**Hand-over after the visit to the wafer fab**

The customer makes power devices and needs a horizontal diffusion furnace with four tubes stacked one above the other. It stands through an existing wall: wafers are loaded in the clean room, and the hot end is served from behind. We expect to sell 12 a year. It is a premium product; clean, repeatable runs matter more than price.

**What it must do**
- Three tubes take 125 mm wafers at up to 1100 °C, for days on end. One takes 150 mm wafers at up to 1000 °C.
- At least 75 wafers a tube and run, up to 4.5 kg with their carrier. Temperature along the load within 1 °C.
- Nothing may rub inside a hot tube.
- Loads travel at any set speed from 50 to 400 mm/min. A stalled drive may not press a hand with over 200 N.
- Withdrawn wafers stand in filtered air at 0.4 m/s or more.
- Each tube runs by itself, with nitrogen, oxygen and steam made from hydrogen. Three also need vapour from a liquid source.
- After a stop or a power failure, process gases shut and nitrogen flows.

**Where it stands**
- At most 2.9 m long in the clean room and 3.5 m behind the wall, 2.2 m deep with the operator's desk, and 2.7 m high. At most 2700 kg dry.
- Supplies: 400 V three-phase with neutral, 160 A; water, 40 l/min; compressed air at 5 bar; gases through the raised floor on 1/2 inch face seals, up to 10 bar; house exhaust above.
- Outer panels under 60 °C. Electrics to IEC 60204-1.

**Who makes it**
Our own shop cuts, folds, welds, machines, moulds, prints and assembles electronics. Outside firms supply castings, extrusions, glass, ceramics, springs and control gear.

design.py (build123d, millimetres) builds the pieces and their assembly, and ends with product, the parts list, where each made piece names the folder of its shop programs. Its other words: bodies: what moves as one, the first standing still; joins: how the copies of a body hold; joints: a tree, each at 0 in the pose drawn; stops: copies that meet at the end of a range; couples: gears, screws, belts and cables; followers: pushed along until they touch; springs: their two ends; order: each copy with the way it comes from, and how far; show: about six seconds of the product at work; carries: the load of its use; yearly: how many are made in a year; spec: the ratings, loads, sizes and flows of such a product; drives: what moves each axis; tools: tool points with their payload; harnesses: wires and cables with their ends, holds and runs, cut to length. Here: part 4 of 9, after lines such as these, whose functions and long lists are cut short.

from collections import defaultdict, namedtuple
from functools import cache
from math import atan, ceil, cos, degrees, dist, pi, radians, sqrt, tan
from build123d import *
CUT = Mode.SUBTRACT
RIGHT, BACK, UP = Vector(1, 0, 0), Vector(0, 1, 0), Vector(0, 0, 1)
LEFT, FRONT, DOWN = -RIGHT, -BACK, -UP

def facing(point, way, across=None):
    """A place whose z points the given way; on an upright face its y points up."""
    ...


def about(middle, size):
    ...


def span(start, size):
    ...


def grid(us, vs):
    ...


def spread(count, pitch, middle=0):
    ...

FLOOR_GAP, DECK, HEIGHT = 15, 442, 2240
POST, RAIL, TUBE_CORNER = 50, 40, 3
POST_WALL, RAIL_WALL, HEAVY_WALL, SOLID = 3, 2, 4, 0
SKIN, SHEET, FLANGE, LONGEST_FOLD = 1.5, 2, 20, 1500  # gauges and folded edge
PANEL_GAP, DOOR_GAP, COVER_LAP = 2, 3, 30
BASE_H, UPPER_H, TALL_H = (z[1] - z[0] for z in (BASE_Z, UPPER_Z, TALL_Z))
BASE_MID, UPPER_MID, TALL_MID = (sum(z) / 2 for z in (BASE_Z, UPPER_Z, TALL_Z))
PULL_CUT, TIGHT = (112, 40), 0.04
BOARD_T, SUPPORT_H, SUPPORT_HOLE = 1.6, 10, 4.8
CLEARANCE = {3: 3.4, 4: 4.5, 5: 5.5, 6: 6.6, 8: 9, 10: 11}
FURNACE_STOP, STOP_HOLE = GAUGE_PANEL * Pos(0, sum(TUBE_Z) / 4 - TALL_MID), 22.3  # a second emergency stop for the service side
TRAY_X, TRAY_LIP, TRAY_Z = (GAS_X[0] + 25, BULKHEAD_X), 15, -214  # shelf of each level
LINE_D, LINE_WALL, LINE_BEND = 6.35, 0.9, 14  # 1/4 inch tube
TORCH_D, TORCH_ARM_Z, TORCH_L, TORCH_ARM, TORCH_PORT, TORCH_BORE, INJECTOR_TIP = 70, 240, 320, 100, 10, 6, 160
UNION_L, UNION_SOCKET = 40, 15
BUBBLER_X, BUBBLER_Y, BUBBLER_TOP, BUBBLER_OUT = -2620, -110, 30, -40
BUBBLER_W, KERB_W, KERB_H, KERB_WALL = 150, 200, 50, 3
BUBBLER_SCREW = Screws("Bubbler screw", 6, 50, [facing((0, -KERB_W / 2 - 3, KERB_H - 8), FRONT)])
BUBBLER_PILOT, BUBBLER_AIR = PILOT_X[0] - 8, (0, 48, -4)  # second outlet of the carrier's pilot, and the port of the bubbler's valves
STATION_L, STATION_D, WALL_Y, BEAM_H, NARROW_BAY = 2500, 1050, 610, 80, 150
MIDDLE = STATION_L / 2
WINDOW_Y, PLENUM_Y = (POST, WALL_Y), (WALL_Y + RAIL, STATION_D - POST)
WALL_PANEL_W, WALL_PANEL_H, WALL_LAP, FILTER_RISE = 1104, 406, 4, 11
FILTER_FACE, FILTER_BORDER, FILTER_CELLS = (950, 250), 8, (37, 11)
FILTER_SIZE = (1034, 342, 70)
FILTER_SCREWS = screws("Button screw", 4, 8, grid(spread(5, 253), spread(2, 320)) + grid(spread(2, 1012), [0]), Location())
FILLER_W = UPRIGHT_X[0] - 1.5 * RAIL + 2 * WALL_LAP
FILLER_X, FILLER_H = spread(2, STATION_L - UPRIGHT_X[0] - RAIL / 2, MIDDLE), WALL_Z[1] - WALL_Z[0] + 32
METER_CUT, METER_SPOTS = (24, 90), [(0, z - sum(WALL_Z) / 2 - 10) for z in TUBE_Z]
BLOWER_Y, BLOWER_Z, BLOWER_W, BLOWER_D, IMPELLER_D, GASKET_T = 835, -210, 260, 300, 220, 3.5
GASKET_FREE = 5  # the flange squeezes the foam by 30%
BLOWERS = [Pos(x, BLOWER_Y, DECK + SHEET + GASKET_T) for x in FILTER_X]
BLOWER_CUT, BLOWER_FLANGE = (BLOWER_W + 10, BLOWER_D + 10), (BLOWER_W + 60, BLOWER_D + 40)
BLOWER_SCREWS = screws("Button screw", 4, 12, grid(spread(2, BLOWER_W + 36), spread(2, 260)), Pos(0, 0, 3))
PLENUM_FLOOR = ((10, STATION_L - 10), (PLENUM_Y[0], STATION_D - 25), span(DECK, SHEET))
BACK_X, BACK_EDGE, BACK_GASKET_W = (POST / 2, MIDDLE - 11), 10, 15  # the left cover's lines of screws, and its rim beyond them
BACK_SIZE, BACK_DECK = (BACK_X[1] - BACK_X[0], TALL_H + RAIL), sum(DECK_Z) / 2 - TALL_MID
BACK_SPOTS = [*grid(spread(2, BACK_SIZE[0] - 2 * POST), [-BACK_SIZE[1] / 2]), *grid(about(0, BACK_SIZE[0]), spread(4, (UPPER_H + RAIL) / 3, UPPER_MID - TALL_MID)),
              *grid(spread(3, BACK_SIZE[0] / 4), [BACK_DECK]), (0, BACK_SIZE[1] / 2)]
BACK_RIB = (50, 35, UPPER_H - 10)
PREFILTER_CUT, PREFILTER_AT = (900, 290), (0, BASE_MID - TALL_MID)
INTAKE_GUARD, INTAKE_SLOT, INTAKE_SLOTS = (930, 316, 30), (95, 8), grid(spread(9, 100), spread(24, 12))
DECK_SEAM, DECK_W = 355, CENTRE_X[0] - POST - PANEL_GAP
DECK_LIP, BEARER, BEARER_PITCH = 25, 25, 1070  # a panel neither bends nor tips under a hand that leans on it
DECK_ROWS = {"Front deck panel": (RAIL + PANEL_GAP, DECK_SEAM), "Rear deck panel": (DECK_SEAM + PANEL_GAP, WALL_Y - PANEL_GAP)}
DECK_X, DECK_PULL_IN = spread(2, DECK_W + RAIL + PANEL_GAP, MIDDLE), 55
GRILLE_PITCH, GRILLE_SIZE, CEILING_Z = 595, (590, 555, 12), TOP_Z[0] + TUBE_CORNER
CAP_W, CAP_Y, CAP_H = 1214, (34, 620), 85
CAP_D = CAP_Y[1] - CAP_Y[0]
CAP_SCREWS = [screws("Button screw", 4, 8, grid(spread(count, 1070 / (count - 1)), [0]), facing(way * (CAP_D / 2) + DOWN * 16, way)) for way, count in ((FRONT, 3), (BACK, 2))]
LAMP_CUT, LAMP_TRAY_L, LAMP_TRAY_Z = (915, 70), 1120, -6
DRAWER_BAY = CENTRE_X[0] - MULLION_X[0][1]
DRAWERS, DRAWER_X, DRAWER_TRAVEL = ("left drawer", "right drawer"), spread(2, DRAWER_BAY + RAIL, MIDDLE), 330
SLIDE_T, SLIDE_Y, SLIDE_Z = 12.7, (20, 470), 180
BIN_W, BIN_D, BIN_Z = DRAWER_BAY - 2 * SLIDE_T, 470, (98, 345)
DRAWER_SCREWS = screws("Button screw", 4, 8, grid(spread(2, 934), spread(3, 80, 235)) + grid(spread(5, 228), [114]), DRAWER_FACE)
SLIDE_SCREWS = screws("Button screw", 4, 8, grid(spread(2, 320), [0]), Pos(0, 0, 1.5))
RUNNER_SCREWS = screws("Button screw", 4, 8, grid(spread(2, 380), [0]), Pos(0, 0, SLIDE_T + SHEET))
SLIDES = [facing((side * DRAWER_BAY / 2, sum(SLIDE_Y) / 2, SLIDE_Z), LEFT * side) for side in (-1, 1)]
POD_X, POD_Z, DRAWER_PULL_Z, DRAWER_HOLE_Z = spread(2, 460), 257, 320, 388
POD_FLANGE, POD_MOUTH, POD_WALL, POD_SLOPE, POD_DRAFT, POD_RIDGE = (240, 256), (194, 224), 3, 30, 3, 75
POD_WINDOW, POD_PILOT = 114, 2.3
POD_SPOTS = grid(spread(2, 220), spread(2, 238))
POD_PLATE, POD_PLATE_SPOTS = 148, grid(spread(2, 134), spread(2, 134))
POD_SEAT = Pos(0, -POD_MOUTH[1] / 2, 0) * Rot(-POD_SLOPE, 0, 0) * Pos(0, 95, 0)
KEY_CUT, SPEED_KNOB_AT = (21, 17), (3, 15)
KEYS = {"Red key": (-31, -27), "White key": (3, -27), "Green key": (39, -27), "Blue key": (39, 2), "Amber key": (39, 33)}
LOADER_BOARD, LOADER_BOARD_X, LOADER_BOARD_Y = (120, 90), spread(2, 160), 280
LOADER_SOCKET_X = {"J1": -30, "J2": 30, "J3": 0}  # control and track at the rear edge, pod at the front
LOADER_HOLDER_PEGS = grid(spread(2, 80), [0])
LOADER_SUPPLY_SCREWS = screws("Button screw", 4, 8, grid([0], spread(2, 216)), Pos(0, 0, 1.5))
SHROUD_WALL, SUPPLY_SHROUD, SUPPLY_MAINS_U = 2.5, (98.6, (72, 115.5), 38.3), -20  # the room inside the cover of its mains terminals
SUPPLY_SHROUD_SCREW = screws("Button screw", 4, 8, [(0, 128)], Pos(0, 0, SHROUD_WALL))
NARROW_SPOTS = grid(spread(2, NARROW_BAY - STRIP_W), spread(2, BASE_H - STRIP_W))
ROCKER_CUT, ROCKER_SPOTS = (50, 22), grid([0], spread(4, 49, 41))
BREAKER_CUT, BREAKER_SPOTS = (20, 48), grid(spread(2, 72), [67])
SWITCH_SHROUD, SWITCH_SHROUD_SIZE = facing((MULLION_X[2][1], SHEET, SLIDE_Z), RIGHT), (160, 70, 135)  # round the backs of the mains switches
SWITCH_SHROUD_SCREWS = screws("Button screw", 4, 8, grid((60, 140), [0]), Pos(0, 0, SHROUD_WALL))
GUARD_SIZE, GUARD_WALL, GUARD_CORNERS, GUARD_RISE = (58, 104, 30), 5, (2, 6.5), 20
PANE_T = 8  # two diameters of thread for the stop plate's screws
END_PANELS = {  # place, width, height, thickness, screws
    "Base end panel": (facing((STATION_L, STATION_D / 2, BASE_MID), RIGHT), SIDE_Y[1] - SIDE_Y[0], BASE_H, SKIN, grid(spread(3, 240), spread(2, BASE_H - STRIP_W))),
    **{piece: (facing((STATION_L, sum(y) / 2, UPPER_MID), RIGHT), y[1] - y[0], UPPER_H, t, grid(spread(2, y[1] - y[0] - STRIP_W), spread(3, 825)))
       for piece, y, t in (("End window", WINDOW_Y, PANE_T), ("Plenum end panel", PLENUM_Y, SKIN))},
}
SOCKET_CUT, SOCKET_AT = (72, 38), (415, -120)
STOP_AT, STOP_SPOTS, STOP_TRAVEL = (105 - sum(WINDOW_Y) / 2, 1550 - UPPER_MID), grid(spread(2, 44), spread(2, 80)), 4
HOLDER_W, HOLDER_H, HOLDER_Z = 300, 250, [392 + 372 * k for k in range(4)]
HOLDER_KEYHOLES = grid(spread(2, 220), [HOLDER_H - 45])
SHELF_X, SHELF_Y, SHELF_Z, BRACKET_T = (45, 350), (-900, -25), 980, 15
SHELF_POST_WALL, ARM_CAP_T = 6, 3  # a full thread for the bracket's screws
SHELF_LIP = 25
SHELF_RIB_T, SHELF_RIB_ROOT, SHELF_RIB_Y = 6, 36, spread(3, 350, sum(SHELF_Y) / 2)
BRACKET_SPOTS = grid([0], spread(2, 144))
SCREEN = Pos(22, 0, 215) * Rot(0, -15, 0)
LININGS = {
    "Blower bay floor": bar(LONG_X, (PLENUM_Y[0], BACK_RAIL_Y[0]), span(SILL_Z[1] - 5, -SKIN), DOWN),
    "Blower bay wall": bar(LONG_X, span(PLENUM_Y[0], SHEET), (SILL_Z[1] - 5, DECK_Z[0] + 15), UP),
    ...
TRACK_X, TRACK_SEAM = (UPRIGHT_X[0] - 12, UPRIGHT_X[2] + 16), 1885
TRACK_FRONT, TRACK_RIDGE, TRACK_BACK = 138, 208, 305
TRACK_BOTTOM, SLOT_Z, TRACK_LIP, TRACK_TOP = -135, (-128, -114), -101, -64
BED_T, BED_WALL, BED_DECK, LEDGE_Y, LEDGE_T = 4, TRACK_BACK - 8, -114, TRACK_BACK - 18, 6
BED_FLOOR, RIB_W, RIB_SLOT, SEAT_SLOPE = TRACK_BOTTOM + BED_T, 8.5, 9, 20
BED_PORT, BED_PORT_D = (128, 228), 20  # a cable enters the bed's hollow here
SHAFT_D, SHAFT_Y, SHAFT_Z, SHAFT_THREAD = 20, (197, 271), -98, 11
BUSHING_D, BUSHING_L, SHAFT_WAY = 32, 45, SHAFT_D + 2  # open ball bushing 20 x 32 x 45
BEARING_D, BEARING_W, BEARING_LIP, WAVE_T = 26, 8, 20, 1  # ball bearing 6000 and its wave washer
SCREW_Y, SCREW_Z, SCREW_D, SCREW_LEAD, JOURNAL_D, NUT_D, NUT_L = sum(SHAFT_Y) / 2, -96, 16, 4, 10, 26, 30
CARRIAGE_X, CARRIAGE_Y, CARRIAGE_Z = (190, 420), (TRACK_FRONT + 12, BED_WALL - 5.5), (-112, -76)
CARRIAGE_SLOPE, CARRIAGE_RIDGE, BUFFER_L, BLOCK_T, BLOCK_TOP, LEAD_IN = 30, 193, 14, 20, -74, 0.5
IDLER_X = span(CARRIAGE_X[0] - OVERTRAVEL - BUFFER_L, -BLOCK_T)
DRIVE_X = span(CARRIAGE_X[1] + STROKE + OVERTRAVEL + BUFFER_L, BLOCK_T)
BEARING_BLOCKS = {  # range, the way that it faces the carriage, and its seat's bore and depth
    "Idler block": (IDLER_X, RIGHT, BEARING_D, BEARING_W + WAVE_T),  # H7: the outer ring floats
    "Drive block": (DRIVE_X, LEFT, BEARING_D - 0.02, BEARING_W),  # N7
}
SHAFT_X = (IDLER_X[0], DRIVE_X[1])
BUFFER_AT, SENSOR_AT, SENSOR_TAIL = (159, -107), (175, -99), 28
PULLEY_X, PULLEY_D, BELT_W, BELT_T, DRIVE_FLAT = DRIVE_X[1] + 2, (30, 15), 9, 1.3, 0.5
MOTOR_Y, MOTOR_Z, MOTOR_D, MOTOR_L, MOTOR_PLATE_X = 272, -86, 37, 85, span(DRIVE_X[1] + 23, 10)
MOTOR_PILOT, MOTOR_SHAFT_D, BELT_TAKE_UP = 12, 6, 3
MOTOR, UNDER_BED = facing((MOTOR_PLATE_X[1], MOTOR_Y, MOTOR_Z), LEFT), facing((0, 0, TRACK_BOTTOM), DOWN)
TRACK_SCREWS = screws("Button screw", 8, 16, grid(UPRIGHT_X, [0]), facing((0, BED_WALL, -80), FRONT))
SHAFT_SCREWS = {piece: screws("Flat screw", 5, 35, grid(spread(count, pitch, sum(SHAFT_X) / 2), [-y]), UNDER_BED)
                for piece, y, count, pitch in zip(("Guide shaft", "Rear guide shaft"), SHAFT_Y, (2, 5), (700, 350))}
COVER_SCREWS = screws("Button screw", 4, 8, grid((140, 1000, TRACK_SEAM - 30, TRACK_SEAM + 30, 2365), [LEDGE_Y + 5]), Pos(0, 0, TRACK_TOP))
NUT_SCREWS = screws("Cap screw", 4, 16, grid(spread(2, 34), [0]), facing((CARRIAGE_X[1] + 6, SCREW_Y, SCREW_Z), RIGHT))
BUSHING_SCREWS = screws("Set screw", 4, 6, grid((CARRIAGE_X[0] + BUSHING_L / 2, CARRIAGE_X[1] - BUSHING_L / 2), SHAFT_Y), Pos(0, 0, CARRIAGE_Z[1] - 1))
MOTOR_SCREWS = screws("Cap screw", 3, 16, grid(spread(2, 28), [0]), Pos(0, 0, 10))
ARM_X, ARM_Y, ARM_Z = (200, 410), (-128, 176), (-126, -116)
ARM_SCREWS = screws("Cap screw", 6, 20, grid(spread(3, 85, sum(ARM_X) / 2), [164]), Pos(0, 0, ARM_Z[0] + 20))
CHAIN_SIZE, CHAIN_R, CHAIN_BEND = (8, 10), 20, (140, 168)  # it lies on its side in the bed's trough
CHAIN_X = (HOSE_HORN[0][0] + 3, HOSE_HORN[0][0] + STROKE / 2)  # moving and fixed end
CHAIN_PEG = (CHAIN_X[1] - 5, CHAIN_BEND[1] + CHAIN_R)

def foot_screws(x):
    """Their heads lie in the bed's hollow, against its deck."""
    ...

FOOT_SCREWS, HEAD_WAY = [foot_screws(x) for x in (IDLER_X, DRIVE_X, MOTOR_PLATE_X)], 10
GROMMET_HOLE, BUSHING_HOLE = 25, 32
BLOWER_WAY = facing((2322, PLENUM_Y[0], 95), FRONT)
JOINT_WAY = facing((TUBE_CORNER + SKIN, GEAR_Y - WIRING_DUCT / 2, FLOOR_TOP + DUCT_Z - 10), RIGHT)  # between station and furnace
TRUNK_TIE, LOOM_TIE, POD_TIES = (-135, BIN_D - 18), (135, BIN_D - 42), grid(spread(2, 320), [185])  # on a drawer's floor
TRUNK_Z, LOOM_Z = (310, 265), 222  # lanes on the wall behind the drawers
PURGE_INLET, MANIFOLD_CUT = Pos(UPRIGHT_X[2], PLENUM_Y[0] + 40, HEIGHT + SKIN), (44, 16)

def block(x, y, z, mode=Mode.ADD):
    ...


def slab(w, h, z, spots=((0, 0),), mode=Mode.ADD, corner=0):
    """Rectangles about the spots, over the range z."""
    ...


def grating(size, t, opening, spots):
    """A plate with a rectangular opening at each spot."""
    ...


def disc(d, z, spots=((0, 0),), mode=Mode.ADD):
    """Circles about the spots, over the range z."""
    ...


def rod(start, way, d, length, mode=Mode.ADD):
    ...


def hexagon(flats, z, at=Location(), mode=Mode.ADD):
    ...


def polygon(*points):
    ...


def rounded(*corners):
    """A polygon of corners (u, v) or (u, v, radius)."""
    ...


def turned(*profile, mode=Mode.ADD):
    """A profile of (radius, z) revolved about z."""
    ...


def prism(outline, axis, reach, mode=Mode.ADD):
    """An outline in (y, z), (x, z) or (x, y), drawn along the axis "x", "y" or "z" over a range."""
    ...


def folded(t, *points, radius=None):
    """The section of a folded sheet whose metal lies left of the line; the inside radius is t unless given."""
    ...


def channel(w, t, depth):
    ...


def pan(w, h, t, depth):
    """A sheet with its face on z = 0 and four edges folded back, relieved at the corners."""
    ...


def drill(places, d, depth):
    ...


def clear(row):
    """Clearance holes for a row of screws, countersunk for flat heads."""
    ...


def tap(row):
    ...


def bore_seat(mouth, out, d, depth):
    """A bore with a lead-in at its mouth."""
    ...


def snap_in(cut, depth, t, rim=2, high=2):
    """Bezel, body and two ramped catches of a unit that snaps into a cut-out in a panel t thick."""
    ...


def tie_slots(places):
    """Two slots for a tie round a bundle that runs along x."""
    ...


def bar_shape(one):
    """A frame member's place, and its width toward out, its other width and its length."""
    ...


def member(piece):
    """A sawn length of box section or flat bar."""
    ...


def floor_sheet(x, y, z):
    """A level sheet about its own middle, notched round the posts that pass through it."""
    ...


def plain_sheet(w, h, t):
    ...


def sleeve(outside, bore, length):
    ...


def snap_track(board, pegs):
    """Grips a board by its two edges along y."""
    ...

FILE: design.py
@cache
def make_torch_cap():
    with BuildPart() as part:
        hexagon(20, (0, 20))
        disc(TORCH_PORT - TIGHT, (0, UNION_SOCKET), mode=CUT)
    return part.part


@cache
def make_bubbler():
    """The carrier goes down a dip tube and leaves from above the liquid; both ports are compression fittings.
    A spring-closed valve in each neck seals the source in, until the carrier's pilot opens both."""
    top, outlet, air = BUBBLER_TOP - TRAY_Z, facing((20, BUBBLER_OUT, -TRAY_Z), FRONT), Vector(BUBBLER_AIR) + DOWN * TRAY_Z
    with BuildPart() as part:
        slab(BUBBLER_W, BUBBLER_W, (0, 150), corner=8)
        turned((0, 150), (48, 150), (48, 175), (34, 190), (0, 190))
        disc(18, (185, top - 16), grid(spread(2, 40), [0]))
        slab(64, 28, about(air.Z, 28), corner=4)
        rod(air, FRONT, 32, air.Y - 10)
        rod(air, FRONT, 4, 6, CUT)  # pilot air
        disc(88, (60, 170), mode=CUT)
        disc(8, (68, 170), [(-20, 0)])
        for port in (Pos(-20, 0, top), outlet):
            rod(port.position, -Plane(port).z_dir, 14, -BUBBLER_OUT)
            hexagon(17, (-12, 0), port)
            drill([port], LINE_D, UNION_SOCKET)
        disc(4.6, (68, top), [(-20, 0)], CUT)
        disc(4.6, (160, 3 - TRAY_Z), [(20, 0)], CUT)
        drill([outlet], 4, -BUBBLER_OUT)
    return part.part


@cache
def make_bubbler_kerb():
    """Seal-welded to the shelf, it holds 0.59 l round the bubbler, below the screw that clamps this against its rear wall."""
    with BuildPart() as part:
        slab(KERB_W, KERB_W, (0, KERB_H), corner=2 * KERB_WALL)
        slab(KERB_W - 2 * KERB_WALL, KERB_W - 2 * KERB_WALL, (0, KERB_H), mode=CUT, corner=KERB_WALL)
        tap(BUBBLER_SCREW)
    return part.part


@cache
def make_bubbler_screw():
    r, length = BUBBLER_SCREW.d / 2, BUBBLER_SCREW.length
    with BuildPart() as part:
        turned((0, -length), (r - 0.6, -length), (r, 0.6 - length), (r, 0), (12, 0), (12, 5), (0, 5))
    return part.part


# ---- Pieces: station frame and plenum

@cache
def make_shelf_post():
    return member("Shelf post")


@cache
def make_back_post():
    return member("Back post")


@cache
def make_back_mullion():
    return member("Back mullion")


@cache
def make_front_rail():
    return member("Front rail")


@cache
def make_back_rail():
    return member("Back rail")


@cache
def make_station_joint_rail():
    return member("Station joint rail")


@cache
def make_station_end_rail():
    return member("Station end rail")


@cache
def make_middle_sill():
    return member("Middle sill")


@cache
def make_wall_beam():
    return member("Wall beam")


@cache
def make_mullion():
    return member("Mullion")


@cache
def make_terminal_mullion():
    return member("Terminal mullion")


@cache
def make_plenum_post():
    return member("Plenum post")


@cache
def make_upright():
    return member("Upright")


@cache
def make_wall_rail():
    return member("Wall rail")


@cache
def make_deck_rail():
    return member("Deck rail")

@cache
def make_deck_bearer():
    return member("Deck bearer")


@cache
def make_slide_rail():
    return member("Slide rail")


@cache
def make_ceiling_bar():
    return member("Ceiling bar")


@cache
def make_narrow_strip():
    return member("Narrow strip")


@cache
def make_base_strip():
    return member("Base strip")


@cache
def make_tall_strip():
    return member("Tall strip")


def lining_place(piece):
    at, (t, _, length) = bar_shape(LININGS[piece])
    return at * Pos(t / 2, 0, length / 2) * Rot(0, 90, 0)


def lining(piece):
    t, w, length = bar_shape(LININGS[piece])[1]
    return plain_sheet(length, w, t)


@cache
def make_blower_bay_floor():
    return lining("Blower bay floor")


@cache
def make_blower_bay_wall():
    to_wall = lining_place("Blower bay wall").inverse()
    with BuildPart() as part:
        add(lining("Blower bay wall"))
        drill([to_wall * BLOWER_WAY], GROMMET_HOLE, SHEET)
        for x, trunk in zip(DRAWER_X, TRUNK_Z):
            tie_slots([to_wall * facing((x + u, PLENUM_Y[0], z), FRONT) for u, z in ((TRUNK_TIE[0], trunk), (LOOM_TIE[0], LOOM_Z))])
    return part.part


@cache
def make_base_side_sheet():
    with BuildPart() as part:
        add(lining("Base side sheet"))
        drill([lining_place("Base side sheet").inverse() * JOINT_WAY], BUSHING_HOLE, SKIN)
    return part.part


@cache
def make_plenum_side_sheet():
    return lining("Plenum side sheet")


@cache
def make_plenum_roof():
    with BuildPart() as part:
        add(lining("Plenum roof"))
        with Locations(lining_place("Plenum roof").inverse() * PURGE_INLET):
            Box(*MANIFOLD_CUT, 2 * SKIN, mode=CUT)
    return part.part


@cache
def make_plenum_floor():
    home = Pos(MIDDLE, sum(PLENUM_FLOOR[1]) / 2, DECK).inverse()
    with BuildPart() as part:
        floor_sheet(*PLENUM_FLOOR)
        for seat in (home * blower for blower in BLOWERS):
            slab(*BLOWER_CUT, (0, SHEET), [(seat.position.X, seat.position.Y)], CUT)
            drill([seat * at for at in BLOWER_SCREWS.places], BLOWER_SCREWS.d, BLOWER_SCREWS.length)
    return part.part


@cache
def make_blower_gasket():
    with BuildPart() as part:
        slab(*BLOWER_FLANGE, span(-GASKET_T, GASKET_FREE))
        slab(*BLOWER_CUT, span(-GASKET_T, GASKET_FREE), mode=CUT)
        clear(BLOWER_SCREWS)
    return part.part


@cache
def make_blower_case():
    axis = Vector(-BLOWER_W / 2, 15, BLOWER_Z)
    with BuildPart() as part:
        slab(*BLOWER_FLANGE, (0, 3))
        for wall, mode in ((0, Mode.ADD), (2, CUT)):
            rod((wall - BLOWER_W / 2, 0, BLOWER_Z), RIGHT, BLOWER_D - 2 * wall, BLOWER_W - 2 * wall, mode)
            block(about(0, BLOWER_W - 2 * wall), (wall + 1 - BLOWER_D / 2, 30 - wall), (BLOWER_Z, 3), mode)
        rod(axis, RIGHT, IMPELLER_D - 35, BLOWER_W, CUT)
        for x in (span(-BLOWER_W / 2, 2), span(BLOWER_W / 2, -2)):
            block(x, about(axis.Y, 24), about(BLOWER_Z, IMPELLER_D))
        rod(axis, RIGHT, 20, BLOWER_W)
        clear(BLOWER_SCREWS)
    return part.part


@cache
def make_blower_impeller():
    w = BLOWER_W - 20
    with BuildPart() as part:
        for z in (span(-w / 2, 2), span(w / 2, -2)):
            disc(IMPELLER_D, z)
        disc(IMPELLER_D - 36, about(0, w), mode=CUT)
        disc(IMPELLER_D, (-1, 1))
        disc(110, (-50, 50))
        with PolarLocations(IMPELLER_D / 2 - 9, 24):
            Box(16, 1.5, w, rotation=(0, 0, 30))
        disc(20.1, about(0, w), mode=CUT)
    return part.part


@cache
def make_station_back_cover():
    """The plenum's rear wall. It laps the frame all round; its edges are folded outward, so that they keep the gasket pressed between the screws."""
    with BuildPart() as part:
        pan(*(size + 2 * BACK_EDGE for size in BACK_SIZE), SKIN, FLANGE)
        disc(CLEARANCE[4], (-SKIN, 0), BACK_SPOTS, CUT)
        slab(*PREFILTER_CUT, (-SKIN, 0), [PREFILTER_AT], CUT)
    return part.part


@cache
def make_back_cover_rib():
    """Carries the plenum's 250 Pa to the screws in the deck rail and the top rail."""
    w, depth, length = BACK_RIB
    with BuildPart() as part:
        prism(channel(w, SHEET, depth), "y", about(0, length))
    return part.part


@cache
def make_back_cover_gasket():
    w, h = BACK_SIZE
    with BuildPart() as part:
        slab(w + BACK_GASKET_W, h + BACK_GASKET_W, (0, GASKET_FREE))
        slab(w - BACK_GASKET_W, h - BACK_GASKET_W, (0, GASKET_FREE), mode=CUT)
        slab(w, BACK_GASKET_W, (0, GASKET_FREE), [(0, BACK_DECK)])
        disc(CLEARANCE[4], (0, GASKET_FREE), BACK_SPOTS, CUT)
    return part.part


@cache
def make_prefilter():
    with BuildPart() as part:
        snap_in(PREFILTER_CUT, 25, SKIN, rim=10, high=6)
        slab(205, 14, (-2, 6), grid(spread(4, 220), spread(13, 21)), CUT)
    return part.part


@cache
def make_intake_guard():
    """Stays on the cover when the prefilter is changed. Its slots lie 62 from the wheel; ISO 13857 asks 20."""
    w, h, depth = INTAKE_GUARD
    with BuildPart() as part:
        pan(w, h, SKIN, depth)
        slab(*INTAKE_SLOT, (-SKIN, 0), INTAKE_SLOTS, CUT)
    return part.part


# ---- Pieces: filter wall, deck and ceiling

@cache
def make_filter_panel():
    with BuildPart() as part:
        slab(WALL_PANEL_W, WALL_PANEL_H, (-SKIN, 0))
        slab(*(size - 2 * FILTER_BORDER for size in FILTER_FACE), (-SKIN, 0), mode=CUT)
        clear(FILTER_SCREWS)
    return part.part


@cache
def make_filter_grid():
    pitch_x, pitch_y = ((size - 2 * FILTER_BORDER) / cells for size, cells in zip(FILTER_FACE, FILTER_CELLS))
    with BuildPart() as part:
        grating(FILTER_FACE, 1, (pitch_x - 1.5, pitch_y - 1.5), grid(spread(FILTER_CELLS[0], pitch_x), spread(FILTER_CELLS[1], pitch_y)))
    return part.part


@cache
def make_hepa_filter():
    w, h, depth = FILTER_SIZE
    with BuildPart() as part:
        slab(w, h, span(-SKIN, -depth))
        slab(w - 40, h - 40, span(-SKIN, -1), mode=CUT)
        slab(w - 40, h - 40, span(-SKIN - depth, 8), mode=CUT)
        tap(FILTER_SCREWS)
    return part.part


@cache
def make_wall_filler():
    return plain_sheet(FILLER_W, FILLER_H, SKIN)


@cache
def make_meter_strip():
    with BuildPart() as part:
        slab(FILLER_W, FILLER_H, (-SKIN, 0))
        slab(*METER_CUT, (-SKIN, 0), METER_SPOTS, CUT)
    return part.part


@cache
def make_purge_meter():
    with BuildPart() as part:
        snap_in(METER_CUT, 25, SKIN, rim=4, high=8)
        slab(26, 48, (8, 22), [(0, 24)], corner=3)
        disc(16, (8, 26), grid([0], (-12, -38)))
    return part.part


def deck_panel(piece):
    depth = DECK_ROWS[piece][1] - DECK_ROWS[piece][0]
    with BuildPart() as part:
        pan(DECK_W, depth, SKIN, DECK_LIP)
        slab(85, 26, (-SKIN, 0), [(0, DECK_PULL_IN - depth / 2)], CUT, corner=4)  # hand hole
        if piece.startswith("Rear"):
            slab(70, 130, (-DECK_LIP, 0), [(DECK_W / 2, depth / 2)], CUT)  # way for the conduits
    return part.part


@cache
def make_front_deck_panel():
    return deck_panel("Front deck panel")


@cache
def make_rear_deck_panel():
    return deck_panel("Rear deck panel")


@cache
def make_ceiling_grille():
    w, d, h = GRILLE_SIZE
    with BuildPart() as part:
        grating((w, d), h, (46.5, 18), grid(spread(12, 48.5), spread(27, 20.4)))  # every third cross rib
    return part.part


@cache
def make_lamp_cap():
    with BuildPart() as part:
        pan(CAP_W, CAP_D, SKIN, CAP_H)
        for row in CAP_SCREWS:
            clear(row)
    return part.part


@cache
def make_lamp_tray():
    with BuildPart() as part:
        prism(Pos(0, LAMP_TRAY_Z) * channel(CAP_D - 2 * SKIN, SHEET, CAP_H + LAMP_TRAY_Z), "x", about(0, LAMP_TRAY_L))
        slab(*LAMP_CUT, span(LAMP_TRAY_Z, -SHEET), mode=CUT)
        slab(60, 130, span(LAMP_TRAY_Z, -SHEET), grid(spread(2, LAMP_CUT[0] + 76), [0]), CUT, corner=10)  # hand holes at the lamp's terminals
        for row in CAP_SCREWS:
            tap(row)
    return part.part


@cache
def make_lamp():
    with BuildPart() as part:
        snap_in(LAMP_CUT, 6, SHEET, rim=8, high=26)
        slab(15, 76, (26, 58), grid(spread(2, LAMP_CUT[0] - 8), [0]))
        for y in spread(2, 42):
            along_x(y, 43, 26, about(0, LAMP_CUT[0] - 20))  # T8 tubes, 895 long
    return part.part


# ---- Pieces: drawers and pods

@cache
def make_drawer_front():
    pods = [(x, POD_Z - BASE_MID) for x in POD_X]
    with BuildPart() as part:
        pan(DRAWER_BAY - 2 * DOOR_GAP, BASE_H - 2 * DOOR_GAP, SKIN, 15)
        slab(POD_MOUTH[0] + 2 * POD_WALL + 2, POD_MOUTH[1] + 16, (-SKIN, 0), pods, CUT)
        slab(*PULL_CUT, (-SKIN, 0), [(0, DRAWER_PULL_Z - BASE_MID)], CUT)
        disc(7, (-SKIN, 0), [(0, DRAWER_HOLE_Z - BASE_MID)], CUT)
        disc(3, (-SKIN, 0), [(x + u, y + v) for x, y in pods for u, v in POD_SPOTS], CUT)  # M3
        disc(CLEARANCE[4], (-SKIN, 0), [(at.position.X, at.position.Z - BASE_MID) for at in DRAWER_SCREWS.places], CUT)
    return part.part


@cache
def make_drawer_bin():
    x, (low, high) = BIN_W / 2, BIN_Z
    with BuildPart() as part:
        prism(folded(SHEET, (-x, high), (-x, low), (x, low), (x, high)), "y", (SKIN + 6, BIN_D - 6))
        prism(folded(SHEET, (SKIN, low + 26), (SKIN, low), (BIN_D, low), (BIN_D, low - 25)), "x", about(0, BIN_W - 12))  # cables slide over the rear fold
        ear = folded(SHEET, (x - 26, SKIN), (x, SKIN), (x, 30))
        for section in (ear, ear.mirror(Plane.YZ)):
            prism(section, "z", (low + 32, high))
        tap(DRAWER_SCREWS)
        drill([slide * at for slide in SLIDES for at in RUNNER_SCREWS.places], CLEARANCE[4], SHEET)
        disc(SUPPORT_HOLE, span(low, SHEET), [(board + u, LOADER_BOARD_Y + v) for board in LOADER_BOARD_X for u, v in LOADER_HOLDER_PEGS], CUT)
        tie_slots([Pos(*spot, low) for spot in (TRUNK_TIE, LOOM_TIE, *POD_TIES)])
    return part.part


@cache
def make_slide_channel():
    with BuildPart() as part:
        slab(SLIDE_Y[1] - SLIDE_Y[0], 45, (0, SLIDE_T - 1))
        slab(SLIDE_Y[1], 36.2, (4, 10.1), mode=CUT)
        slab(SLIDE_Y[1], 28, (1.5, SLIDE_T), mode=CUT)
        clear(SLIDE_SCREWS)
    return part.part


@cache
def make_slide_runner():
    with BuildPart() as part:
        slab(SLIDE_Y[1] - SLIDE_Y[0], 36, (4.05, 10.05))
        slab(SLIDE_Y[1] - SLIDE_Y[0], 26, (10, SLIDE_T))
        tap(RUNNER_SCREWS)
        disc(10, (0, SLIDE_T), [(at.position.X, 0) for at in SLIDE_SCREWS.places], CUT)
    return part.part


@cache
def pod_form():
    """The solid that a pod is drawn over: a wedge whose back leans up toward the operator, on a plate."""
    (w, h), lean, draft = POD_MOUTH, tan(radians(POD_SLOPE)), tan(radians(POD_DRAFT))
    depth = (POD_RIDGE + h / 2) * lean
    with BuildPart() as form:
        prism(polygon((-h / 2 - POD_WALL / lean, POD_WALL), (POD_RIDGE, -depth), (h / 2 - 4, POD_WALL)), "x", about(0, w))
        prism(polygon((-w / 2, POD_WALL), *grid(spread(2, w - 2 * depth * draft), [-depth]), (w / 2, POD_WALL)), "y", about(0, 2 * h), Mode.INTERSECT)
        fillet([edge for edge in form.edges() if edge.center().Z < 0], 8)
        slab(*(size + 40 for size in POD_FLANGE), span(POD_WALL, 20))
    return form.part


@cache
def make_control_pod():
    with BuildPart() as part:
        add(pod_form())
        offset(amount=POD_WALL, kind=Kind.INTERSECTION)
        slab(*POD_FLANGE, (-POD_FLANGE[1], POD_WALL), mode=Mode.INTERSECT)
        add(pod_form(), mode=CUT)
        disc(CLEARANCE[3], (0, POD_WALL), POD_SPOTS, CUT)
        with BuildSketch(Plane(POD_SEAT)):
            RectangleRounded(POD_WINDOW, POD_WINDOW, 8)
        extrude(amount=-POD_WALL, mode=CUT)
        drill([POD_SEAT * Pos(*spot) for spot in POD_PLATE_SPOTS], POD_PILOT, POD_WALL)
    return part.part


@cache
def make_button_plate():
    with BuildPart() as part:
        slab(POD_PLATE, POD_PLATE, (-SHEET, 0), corner=3)
        slab(*KEY_CUT, (-SHEET, 0), [*KEYS.values(), SPEED_KNOB_AT], CUT)
        disc(CLEARANCE[3], (-SHEET, 0), POD_PLATE_SPOTS, CUT)
    return part.part


def key():
    with BuildPart() as part:
        snap_in(KEY_CUT, 28, SHEET, rim=1.5)
        slab(KEY_CUT[0] - 1, KEY_CUT[1] - 1, (2, 8), corner=2)
    return part.part


@cache
def make_red_key():
    return key()


@cache
def make_white_key():
    return key()


@cache
def make_green_key():
    return key()


@cache
def make_blue_key():
    return key()


@cache
def make_amber_key():
    return key()


@cache
def make_speed_knob():
    with BuildPart() as part:
        snap_in(KEY_CUT, 20, SHEET)
        turned((0, 2), (21, 2), (21, 5), (15, 7), (13.5, 18), (0, 18))
    return part.part


@cache
def make_plate_screw():
    with BuildPart() as part:
        turned((0, -9.5), (0.3, -9.5), (1.45, -7.2), (1.45, 0), (2.75, 0), (2.75, 1.4), (1.8, 2.4), (0, 2.4))
        slab(2.8, 0.6, (1.1, 2.4), mode=CUT)
        slab(0.6, 2.8, (1.1, 2.4), mode=CUT)
    return part.part


@cache
def make_thumb_screw():
    with BuildPart() as part:
        turned((0, -8), (1.5, -8), (1.5, 0), (6, 0), (6, 2.2), (5.7, 2.5), (0, 2.5))
    return part.part


@cache
def make_loader_board_holder():
    return snap_track(LOADER_BOARD, LOADER_HOLDER_PEGS)


@cache
def make_loader_board():
    with BuildPart() as part:
        slab(*LOADER_BOARD, (0, BOARD_T))
        disc(3, (0, BOARD_T), grid([LOADER_SOCKET_X["J1"], *spread(2, 7.7, LOADER_SOCKET_X["J2"])], [LOADER_BOARD[1] / 2 - 4.6]), CUT)  # pegs of the Micro-Fit sockets
    return part.part


@cache
def make_loader_supply():
    with BuildPart() as part:
        slab(98, 230, (0, 1.5))
        slab(98, 199, (0, 38))
        slab(70, 14, (18, 38), grid([0], spread(2, 185)), CUT)  # terminals
        clear(LOADER_SUPPLY_SCREWS)
    return part.part


@cache
def make_supply_shroud():
    """Screwed over the supply's mains terminals, as the deck above lifts off by hand."""
    (w, (start, end), depth), t = SUPPLY_SHROUD, SHROUD_WALL
    with BuildPart() as part:
        block(about(0, w + 2 * t), (start, end + t), (0, depth + t))
        block(about(0, 30), span(end, 22), (0, t))
        block(about(0, w), (start, end), (0, depth), CUT)
        block(about(SUPPLY_MAINS_U, 10), span(end, t), (0, depth - 4), CUT)  # way for the cable
        clear(SUPPLY_SHROUD_SCREW)
    return part.part


# ---- Pieces: flush panels, switches and holders

def narrow_panel(cut, spots):
    with BuildPart() as part:
        slab(NARROW_BAY - 2 * PANEL_GAP, BASE_H - 2 * PANEL_GAP, (-SKIN, 0))
        slab(*cut, (-SKIN, 0), spots, CUT)
        disc(CLEARANCE[4], (-SKIN, 0), NARROW_SPOTS, CUT)
    return part.part


@cache
def make_loader_switch_panel():
    return narrow_panel(ROCKER_CUT, ROCKER_SPOTS)


@cache
def make_mains_switch_panel():
    return narrow_panel(BREAKER_CUT, BREAKER_SPOTS)


@cache
def make_loader_switch():
    with BuildPart() as part:
        snap_in(ROCKER_CUT, 28, SKIN, rim=3)
        prism(polygon((-18, 2), (18, 2), (18, 8), (0, 4), (-18, 3)), "y", about(0, 16))
    return part.part


@cache
def make_mains_switch():
    with BuildPart() as part:
        snap_in(BREAKER_CUT, 34, SKIN)
        prism(polygon((-14, 2), (14, 2), (14, 3), (0, 5), (-14, 9)), "x", about(0, 14))
    return part.part


@cache
def make_switch_guard():
    w, h, depth = GUARD_SIZE
    with BuildPart() as part:
        slab(w, h, (0, depth), corner=GUARD_CORNERS[0])
        slab(w - 2 * GUARD_WALL, h - 2 * GUARD_WALL, (0, depth), mode=CUT, corner=GUARD_CORNERS[1])
    return part.part


@cache
def make_switch_shroud():
    """Threaded on the switches' wires, pushed up to their panel and screwed to the slide rail."""
    (length, h, w), t, middle = SWITCH_SHROUD_SIZE, SHROUD_WALL, BASE_MID + BREAKER_SPOTS[0][1] - SLIDE_Z
    with BuildPart() as part:
        block((0, length), about(middle, h), (0, w))
        block((45, length), (-15, middle), (0, t))
        block((0, length - t), about(middle, h - 2 * t), (t, w - t), CUT)
        rod((length, middle, NARROW_BAY / 2), LEFT, 18, t, CUT)
        clear(SWITCH_SHROUD_SCREWS)
    return part.part


def end_panel(piece):
    _, w, h, t, spots = END_PANELS[piece]
    slab(w - 2 * PANEL_GAP, h - 2 * PANEL_GAP, (-t, 0))
    disc(CLEARANCE[4], (-t, 0), spots, CUT)


@cache
def make_base_end_panel():
    with BuildPart() as part:
        end_panel("Base end panel")
        slab(*SOCKET_CUT, (-SKIN, 0), [SOCKET_AT], CUT)
    return part.part


@cache
def make_plenum_end_panel():
    with BuildPart() as part:
        end_panel("Plenum end panel")
    return part.part


@cache
def make_end_window():
    with BuildPart() as part:
        end_panel("End window")
        with Locations(STOP_AT):
            disc(44, (-PANE_T, 0), mode=CUT)
            disc(4, (-PANE_T, 0), STOP_SPOTS, CUT)  # M4
    return part.part


@cache
def make_service_socket():
    with BuildPart() as part:
        snap_in(SOCKET_CUT, 28, SKIN)
        slab(115, 72, (0, 3), corner=4)
        slab(29, 34, (3, 5), grid(spread(2, 39), [0]), corner=9)
        slab(8, 2, (-2, 5), grid(spread(2, 39), spread(2, 12.7)), CUT)
    return part.part


@cache
def make_stop_plate():
    with BuildPart() as part:
        slab(66, 96, (-SHEET, 0), corner=3)
        disc(STOP_HOLE, (-SHEET, 0), mode=CUT)  # IEC 60947-5-1
        disc(CLEARANCE[4], (-SHEET, 0), STOP_SPOTS, CUT)
    return part.part


@cache
def make_stop_shroud():
    with BuildPart() as part:
        turned((0, -50), (11.1, -50), (11.1, -6), (11.6, -SHEET), (11.1, -SHEET), (11.1, 0), (26, 0), (29, 50), (26.5, 50), (24, 10),
               (8.05, 10), (8.05, 4 - STOP_TRAVEL), (0, 4 - STOP_TRAVEL))
    return part.part


@cache
def make_stop_button():
    with BuildPart() as part:
        turned((0, 4), (8, 4), (8, 34), (20, 36), (20, 44), (15, 48), (0, 50))
    return part.part


def wall_pocket(reach, high):
    with BuildPart() as part:
        prism(folded(3, (high, reach), (0, 26), (0, 0), (HOLDER_H, 0), radius=6), "x", about(0, HOLDER_W))
        with Locations(facing((0, high, reach), Vector(0, 26 - reach, high).normalized(), RIGHT)):
            Box(100, 90, 10, mode=CUT)  # thumb notch
        with BuildSketch() as keyholes:
            with Locations(*HOLDER_KEYHOLES):
                Circle(5.5)
                SlotCenterPoint((0, 8), (0, 16), 5)
        extrude(keyholes.sketch, 3, mode=CUT)
    return part.part


@cache
def make_binder_holder():
    return wall_pocket(115, 205)


@cache
def make_sheet_holder():
    return wall_pocket(75, 190)


# ---- Pieces: operator's shelf

@cache
def make_shelf_bracket():
    with BuildPart() as part:
        slab(POST, 170, (-BRACKET_T, 0), corner=3)
        disc(CLEARANCE[6], (-BRACKET_T, 0), BRACKET_SPOTS, CUT)
    return part.part


@cache
def make_shelf_arm():
    with BuildPart() as part:
        slab(RAIL, RAIL, (0, -SHELF_Y[0] - BRACKET_T - ARM_CAP_T), corner=TUBE_CORNER)
        slab(RAIL - 2 * RAIL_WALL, RAIL - 2 * RAIL_WALL, (0, -SHELF_Y[0]), mode=CUT, corner=TUBE_CORNER - RAIL_WALL)
    return part.part


@cache
def make_arm_cap():
    """Covers the sawn end; its ribs are drawn as the tube bends them."""
    bore = RAIL - 2 * RAIL_WALL
    with BuildPart() as part:
        slab(RAIL, RAIL, (-ARM_CAP_T, 0), corner=TUBE_CORNER)
        chamfer(part.edges().group_by(Axis.Z)[-1], 1.5)
        slab(bore - 5, bore - 5, (-18, -ARM_CAP_T), corner=2)
        for z in spread(3, 4, -12):
            slab(bore + TIGHT, bore + TIGHT, about(z, 1.5), corner=2)
        slab(bore - 9, bore - 9, (-18, -ARM_CAP_T), mode=CUT)
    return part.part


@cache
def make_operator_shelf():
    with BuildPart() as part:
        pan(SHELF_X[1] - SHELF_X[0], SHELF_Y[1] - SHELF_Y[0], SHEET, SHELF_LIP)
    return part.part


@cache
def make_shelf_rib():
    """Lies under the shelf, and reaches round its fold to the arm."""
    tip, step = SHELF_X[1] - SHELF_X[0] - SHEET, -SHELF_LIP - 0.5
    with BuildPart() as part:
        prism(polygon((0, -SHELF_RIB_ROOT), (60, -SHELF_RIB_ROOT), (tip, -16), (tip, -SHEET - 3), (tip - 3, -SHEET), (SHEET + 3, -SHEET), (SHEET, -SHEET - 3),
                      (SHEET, step), (0, step)), "z", about(0, SHELF_RIB_T))
    return part.part


@cache
def make_monitor():
    with BuildPart() as part:
        slab(130, 200, (0, 14), corner=40)
        block((-30, 0), about(0, 90), (10, 210))
        with Locations(SCREEN):
            Box(22, 350, 272)
            with Locations((-22, 0, 0)):
                Box(30, 270, 200)
            with Locations((11, 0, 4)):
                Box(6, 308, 230, mode=CUT)
            for y in spread(4, 18, 125):
                rod((11, y, -124), RIGHT, 8, 1.5)
    return part.part


@cache
def make_keyboard():
    with BuildPart() as part:
        slab(145, 450, (0, 16), corner=8)
        slab(15, 15, (16, 23), grid(spread(6, 20), spread(15, 19, -70) + spread(3, 19, 106) + spread(4, 19, 178)))
    return part.part


@cache
def make_mouse():
    with BuildPart() as part:
        slab(110, 62, (0, 34), corner=28)
        fillet(part.edges().group_by(Axis.Z)[-1], 22)
    return part.part


# ---- Pieces: loader tracks, about the level's datum unless they are round

def along_x(y, z, d, x, mode=Mode.ADD):
    rod((min(x), y, z), RIGHT, d, abs(x[1] - x[0]), mode)


def under_cover(gap, back):
    """The line that keeps a gap inside the cover's lip, slope and top, from the rear to the foot of the slope."""
    slope = (TRACK_TOP - TRACK_LIP) / (TRACK_RIDGE - TRACK_FRONT)
    drop = gap * sqrt(1 + slope ** 2)
    return [(back, TRACK_TOP - gap), (TRACK_RIDGE + (drop - gap) / slope, TRACK_TOP - gap), (TRACK_FRONT + gap, TRACK_LIP + gap * slope - drop)]


def bed_section():
    """Outline and hollows: a closed box under the shafts bears the overhung head's twist, an open trough in front carries the purge hose."""
    ledge, slope = TRACK_TOP - SKIN, radians(SEAT_SLOPE)
    vee = SHAFT_Z - SHAFT_D / 2 / cos(slope)
    crest = vee + RIB_W / 2 * tan(slope)
    outline = [(TRACK_FRONT, TRACK_BOTTOM, 0.5), (TRACK_BACK, TRACK_BOTTOM, 0.5), (TRACK_BACK, ledge, 0.5), (LEDGE_Y, ledge, 0.5), (LEDGE_Y, ledge - LEDGE_T, 0.5),
               (BED_WALL, ledge - LEDGE_T, 1), (BED_WALL, BED_DECK, 1)]
    for y in SHAFT_Y[::-1]:
        front, back = about(y, RIB_W)
        outline += [(back, BED_DECK), (back, crest), (y, vee, SHAFT_D / 2), (front, crest), (front, BED_FLOOR if y == SHAFT_Y[0] else BED_DECK)]
    outline += [(TRACK_FRONT + BED_T, BED_FLOOR), (TRACK_FRONT + BED_T, SLOT_Z[0], 0.5), (TRACK_FRONT, SLOT_Z[0], 0.5)]
    hollows = [(SHAFT_Y[0] + RIB_W / 2, SHAFT_Y[1] - RIB_W / 2), (SHAFT_Y[1] + RIB_W / 2, BED_WALL)]
    return outline, [[(a, BED_FLOOR, 2), (b, BED_FLOOR, 2), (b, BED_DECK - BED_T, 2), (a, BED_DECK - BED_T, 2)] for a, b in hollows]


BED_SCREWS = [TRACK_SCREWS, *SHAFT_SCREWS.values()]
FOOT_SPOTS = [(at.position.X, at.position.Y) for row in FOOT_SCREWS for at in row.places]


@cache
def make_track_bed():
    outline, hollows = bed_section()
    with BuildPart() as part:
        prism(rounded(*outline), "x", TRACK_X)
        for hollow in hollows:
            prism(rounded(*hollow), "x", TRACK_X, CUT)
        disc(BED_PORT_D, span(BED_DECK, -BED_T), [BED_PORT], CUT)
        disc(5, span(BED_FLOOR, -BED_T), [CHAIN_PEG], CUT)
        disc(HEAD_WAY, span(BED_FLOOR, -BED_T), FOOT_SPOTS, CUT)
        for row in BED_SCREWS + FOOT_SCREWS:
            clear(row)
        tap(COVER_SCREWS)
    return part.part


@cache
def make_track_spacer():
    return member("Track spacer")


def guide_shaft(piece):
    with BuildPart() as part:
        disc(SHAFT_D, (0, SHAFT_X[1] - SHAFT_X[0]))
        for at in SHAFT_SCREWS[piece].places:
            rod((0, -SHAFT_D / 2, at.position.X - SHAFT_X[0]), BACK, 5, SHAFT_THREAD, CUT)  # M5
    return part.part


@cache
def make_guide_shaft():
    return guide_shaft("Guide shaft")


@cache
def make_rear_guide_shaft():
    return guide_shaft("Rear guide shaft")


@cache
def make_carriage():
    (nose, back), (under, top) = CARRIAGE_Y, CARRIAGE_Z
    brow = top - (CARRIAGE_RIDGE - nose) * tan(radians(CARRIAGE_SLOPE))
    with BuildPart() as part:
        prism(polygon((nose, ARM_Z[1]), (ARM_Y[1], ARM_Z[1]), (ARM_Y[1], under), (back, under), (back, top), (CARRIAGE_RIDGE, top), (nose, brow)), "x", CARRIAGE_X)
        for y in SHAFT_Y:
            block(CARRIAGE_X, about(y, SHAFT_WAY), (under, SHAFT_Z + SHAFT_WAY / 2), CUT)
            for x, out in zip(CARRIAGE_X, (LEFT, RIGHT)):
                bore_seat((x, y, SHAFT_Z), out, BUSHING_D, BUSHING_L)  # H7
        along_x(SCREW_Y, SCREW_Z, SCREW_D + 4, CARRIAGE_X, CUT)
        bore_seat((CARRIAGE_X[1], SCREW_Y, SCREW_Z), RIGHT, NUT_D, NUT_L + 2)
        tap(NUT_SCREWS)
        drill([at * Pos(0, 0, 1) for at in BUSHING_SCREWS.places], 4, 8)  # M4
        clear(ARM_SCREWS)
        drill([at * Pos(0, 0, 25) for at in ARM_SCREWS.places], 11, 25)
    return part.part


@cache
def make_ball_bushing():
    with BuildPart() as part:
        add(sleeve(BUSHING_D, SHAFT_D + 0.04, BUSHING_L))
        prism(polygon((0, 0), (-12, -20), (12, -20)), "z", (0, BUSHING_L), CUT)
        rod((0, BUSHING_D / 2, BUSHING_L / 2), FRONT, 4.1, 1, CUT)  # a set screw here stops it sliding and turning
    return part.part

@cache
def make_lead_screw():
    r, journal, free, end = SCREW_D / 2, JOURNAL_D / 2, DRIVE_X[0] - IDLER_X[1], PULLEY_X + 18 - IDLER_X[1]
    with BuildPart() as part:
        turned((0, -BEARING_W), (journal, -BEARING_W), (journal, 0), (6.2, 0), (6.2, 3), (r, 3), (r, free - 3), (6.2, free - 3), (6.2, free), (journal, free), (journal, end), (0, end))
        for z in (-BEARING_W, free):
            disc(JOURNAL_D + 0.01, span(z, BEARING_W))  # m5 for the bearings
        block(about(0, JOURNAL_D), span(journal, -DRIVE_FLAT), span(end, -10), CUT)
    return part.part


@cache
def make_lead_nut():
    with BuildPart() as part:
        disc(NUT_D - 0.1, (-NUT_L, 0))
        slab(44, 28, (0, 6), corner=4)
        disc(SCREW_D + 0.1, (-NUT_L, 6), mode=CUT)
        disc(CLEARANCE[4], (0, 6), [(at.position.Y - SCREW_Y, 0) for at in NUT_SCREWS.places], CUT)
    return part.part


@cache
def make_bearing_inner_ring():
    return sleeve(15.1, JOURNAL_D, BEARING_W)


@cache
def make_bearing_outer_ring():
    """With the balls between its two shields."""
    with BuildPart() as part:
        add(sleeve(BEARING_D, 15.2, BEARING_W))
        for z in (span(0, 0.3), span(BEARING_W, -0.3)):
            disc(21, z, mode=CUT)
    return part.part


@cache
def make_wave_washer():
    """Keeps the lead screw against the drive block's bearing with 60 N."""
    return sleeve(BEARING_D - 0.3, BEARING_LIP + 0.5, WAVE_T)  # the room that its waves fill


def block_outline():
    nose, back = CARRIAGE_Y[0], BED_WALL - 2
    return [(nose, BED_DECK), (back, BED_DECK), (back, BLOCK_TOP), (SHAFT_Y[0] + 3, BLOCK_TOP), (nose, TRACK_LIP)]


def bearing_block(piece):
    """Holds the ends of both shafts down on their ribs; bearing, buffer and limit switch face the carriage."""
    x, way, bore, depth = BEARING_BLOCKS[piece]
    inner = x[way.X > 0]
    with BuildPart() as part:
        prism(polygon(*block_outline()), "x", x)
        for y in SHAFT_Y:
            bore_seat((inner, y, SHAFT_Z), way, SHAFT_D, BLOCK_T)  # H7
            block(x, about(y, RIB_SLOT), (BED_DECK, SHAFT_Z), CUT)
        along_x(SCREW_Y, SCREW_Z, BEARING_LIP, x, CUT)
        bore_seat((inner, SCREW_Y, SCREW_Z), way, bore, depth)
        along_x(*BUFFER_AT, 4, span(inner, -10 * way.X), CUT)  # M4
        along_x(*SENSOR_AT, 8, x, CUT)  # M8 x 1
        tap(foot_screws(x))
    return part.part


@cache
def make_idler_block():
    return bearing_block("Idler block")


@cache
def make_drive_block():
    return bearing_block("Drive block")


@cache
def make_buffer():
    with BuildPart() as part:
        turned((0, -8), (2, -8), (2, 0), (6, 0), (5, BUFFER_L), (0, BUFFER_L))
    return part.part


@cache
def make_limit_switch():
    with BuildPart() as part:
        turned((0, -SENSOR_TAIL), (3, -SENSOR_TAIL), (3, -26), (4, -26), (4, 12), (3.4, 12), (3.4, BUFFER_L - 1), (0, BUFFER_L - 1))
        hexagon(13, span(-BLOCK_T, -4))  # its lock nut
    return part.part


def motor_plate_outline():
    (front, back), notch = (MOTOR_Y - 26, BED_WALL - 2), about(SHAFT_Y[1], RIB_SLOT)
    return [(front, BED_DECK), (notch[0], BED_DECK), (notch[0], BED_DECK + 11, 3.5), (notch[1], BED_DECK + 11, 3.5), (notch[1], BED_DECK),
            (back, BED_DECK), (back, BLOCK_TOP, 2), (front, BLOCK_TOP, 2)]


def motor_slots():
    """Middle and width of the slots in which the motor's pilot and screws slide to tension the belt."""
    return [(MOTOR_Y, MOTOR_PILOT + 0.2), *(((MOTOR * at).position.Y, CLEARANCE[3]) for at in MOTOR_SCREWS.places)]


@cache
def make_motor_plate():
    with BuildPart() as part:
        with BuildSketch() as outline:
            add(rounded(*motor_plate_outline()))
            for y, w in motor_slots():
                with Locations((y, MOTOR_Z)):
                    SlotCenterToCenter(BELT_TAKE_UP, w, mode=CUT)
        prism(outline.sketch, "x", MOTOR_PLATE_X)
        tap(foot_screws(MOTOR_PLATE_X))
    return part.part


@cache
def make_loader_motor_case():
    r = MOTOR_D / 2
    with BuildPart() as part:
        turned((0, -MOTOR_L), (r - 4, -MOTOR_L), (r - 4, -72), (r - 1, -72), (r - 1, -28), (r, -28), (r, 0), (0, 0))
        disc(MOTOR_PILOT, (0, 5))
        disc(MOTOR_SHAFT_D + 0.06, (-10.05, 5), mode=CUT)
        tap(MOTOR_SCREWS)
    return part.part


@cache
def make_loader_motor_shaft():
    with BuildPart() as part:
        disc(MOTOR_SHAFT_D, (-10, MOTOR_PLATE_X[1] - PULLEY_X))
        block(about(0, MOTOR_SHAFT_D), span(MOTOR_SHAFT_D / 2, -DRIVE_FLAT), (11, MOTOR_PLATE_X[1] - PULLEY_X), CUT)
    return part.part


def pulley(d, bore):
    # The teeth of pulleys and belt are left off
    r = d / 2
    with BuildPart() as part:
        turned((bore / 2, 0), (r + 2, 0), (r + 2, 1), (r, 1), (r, BELT_W + 2), (r + 2, BELT_W + 2), (r + 2, 12), (bore / 2 + 5, 12), (bore / 2 + 5, 19), (bore / 2, 19))
        rod((0, 0, 15.5), BACK, 3, 20, CUT)  # M3
    return part.part


@cache
def make_screw_pulley():
    return pulley(PULLEY_D[0], JOURNAL_D)


@cache
def make_motor_pulley():
    return pulley(PULLEY_D[1], MOTOR_SHAFT_D)


@cache
def make_toothed_belt():
    centres = Vector(MOTOR_Y - SCREW_Y, MOTOR_Z - SCREW_Z)
    lean = (PULLEY_D[0] - PULLEY_D[1]) / 2 / centres.length
    sides = [centres.normalized() * lean + UP.cross(centres.normalized()) * (side * sqrt(1 - lean ** 2)) for side in (-1, 1)]
    with BuildPart() as part:
        for grow, mode in ((BELT_T, Mode.ADD), (0, CUT)):
            large, small = (d / 2 + grow for d in PULLEY_D)
            prism(polygon(sides[0] * large, centres + sides[0] * small, centres + sides[1] * small, sides[1] * large), "z", (0, BELT_W), mode)
            disc(2 * large, (0, BELT_W), mode=mode)
            disc(2 * small, (0, BELT_W), [(centres.X, centres.Y)], mode)
    return part.part


@cache
def make_energy_chain():
    """Its fixed link grips the hose and is pegged into the bed."""
    (w, h), (x, y) = CHAIN_SIZE, CHAIN_BEND
    with BuildPart() as part:
        for wall, mode in ((0, Mode.ADD), (1.5, CUT)):
            with BuildSketch() as run:
                with Locations(CHAIN_BEND):
                    Circle(CHAIN_R + w / 2 - wall)
                    Circle(CHAIN_R - w / 2 + wall, mode=CUT)
                    Rectangle(2 * CHAIN_R, 3 * CHAIN_R, align=(Align.MIN, Align.CENTER), mode=CUT)
                for end, lane in zip(CHAIN_X, spread(2, 2 * CHAIN_R, y)):
                    with Locations(((x + end) / 2, lane)):
                        Rectangle(end - x, w - 2 * wall)
            prism(run.sketch, "z", span(BED_FLOOR + wall, h - 2 * wall), mode)
        slab(8, w, span(BED_FLOOR + 1.5, h - 3), grid(range(x + 10, int(CHAIN_X[1]) - 15, 20), [CHAIN_PEG[1]]), CUT)  # between the links' bars
        slab(10, w, span(BED_FLOOR, h), [CHAIN_PEG])
        along_x(CHAIN_PEG[1], BED_FLOOR + h / 2, 4, about(CHAIN_PEG[0], 10), CUT)
        disc(4.2, span(BED_FLOOR, -BED_T), [CHAIN_PEG])
        for z in spread(3, 1.3, BED_FLOOR - BED_T / 2):
            disc(5.15, about(z, 0.9), [CHAIN_PEG])  # ribs
    return part.part


def track_cover(x):
    with BuildPart() as part:
        prism(folded(SKIN, (TRACK_BACK, TRACK_TOP), (TRACK_RIDGE, TRACK_TOP), (TRACK_FRONT, TRACK_LIP), (TRACK_FRONT, SLOT_Z[1])), "x", x)
        clear(COVER_SCREWS)
    return part.part


@cache
def make_track_cover():
    return track_cover((TRACK_X[0], TRACK_SEAM - 0.5))
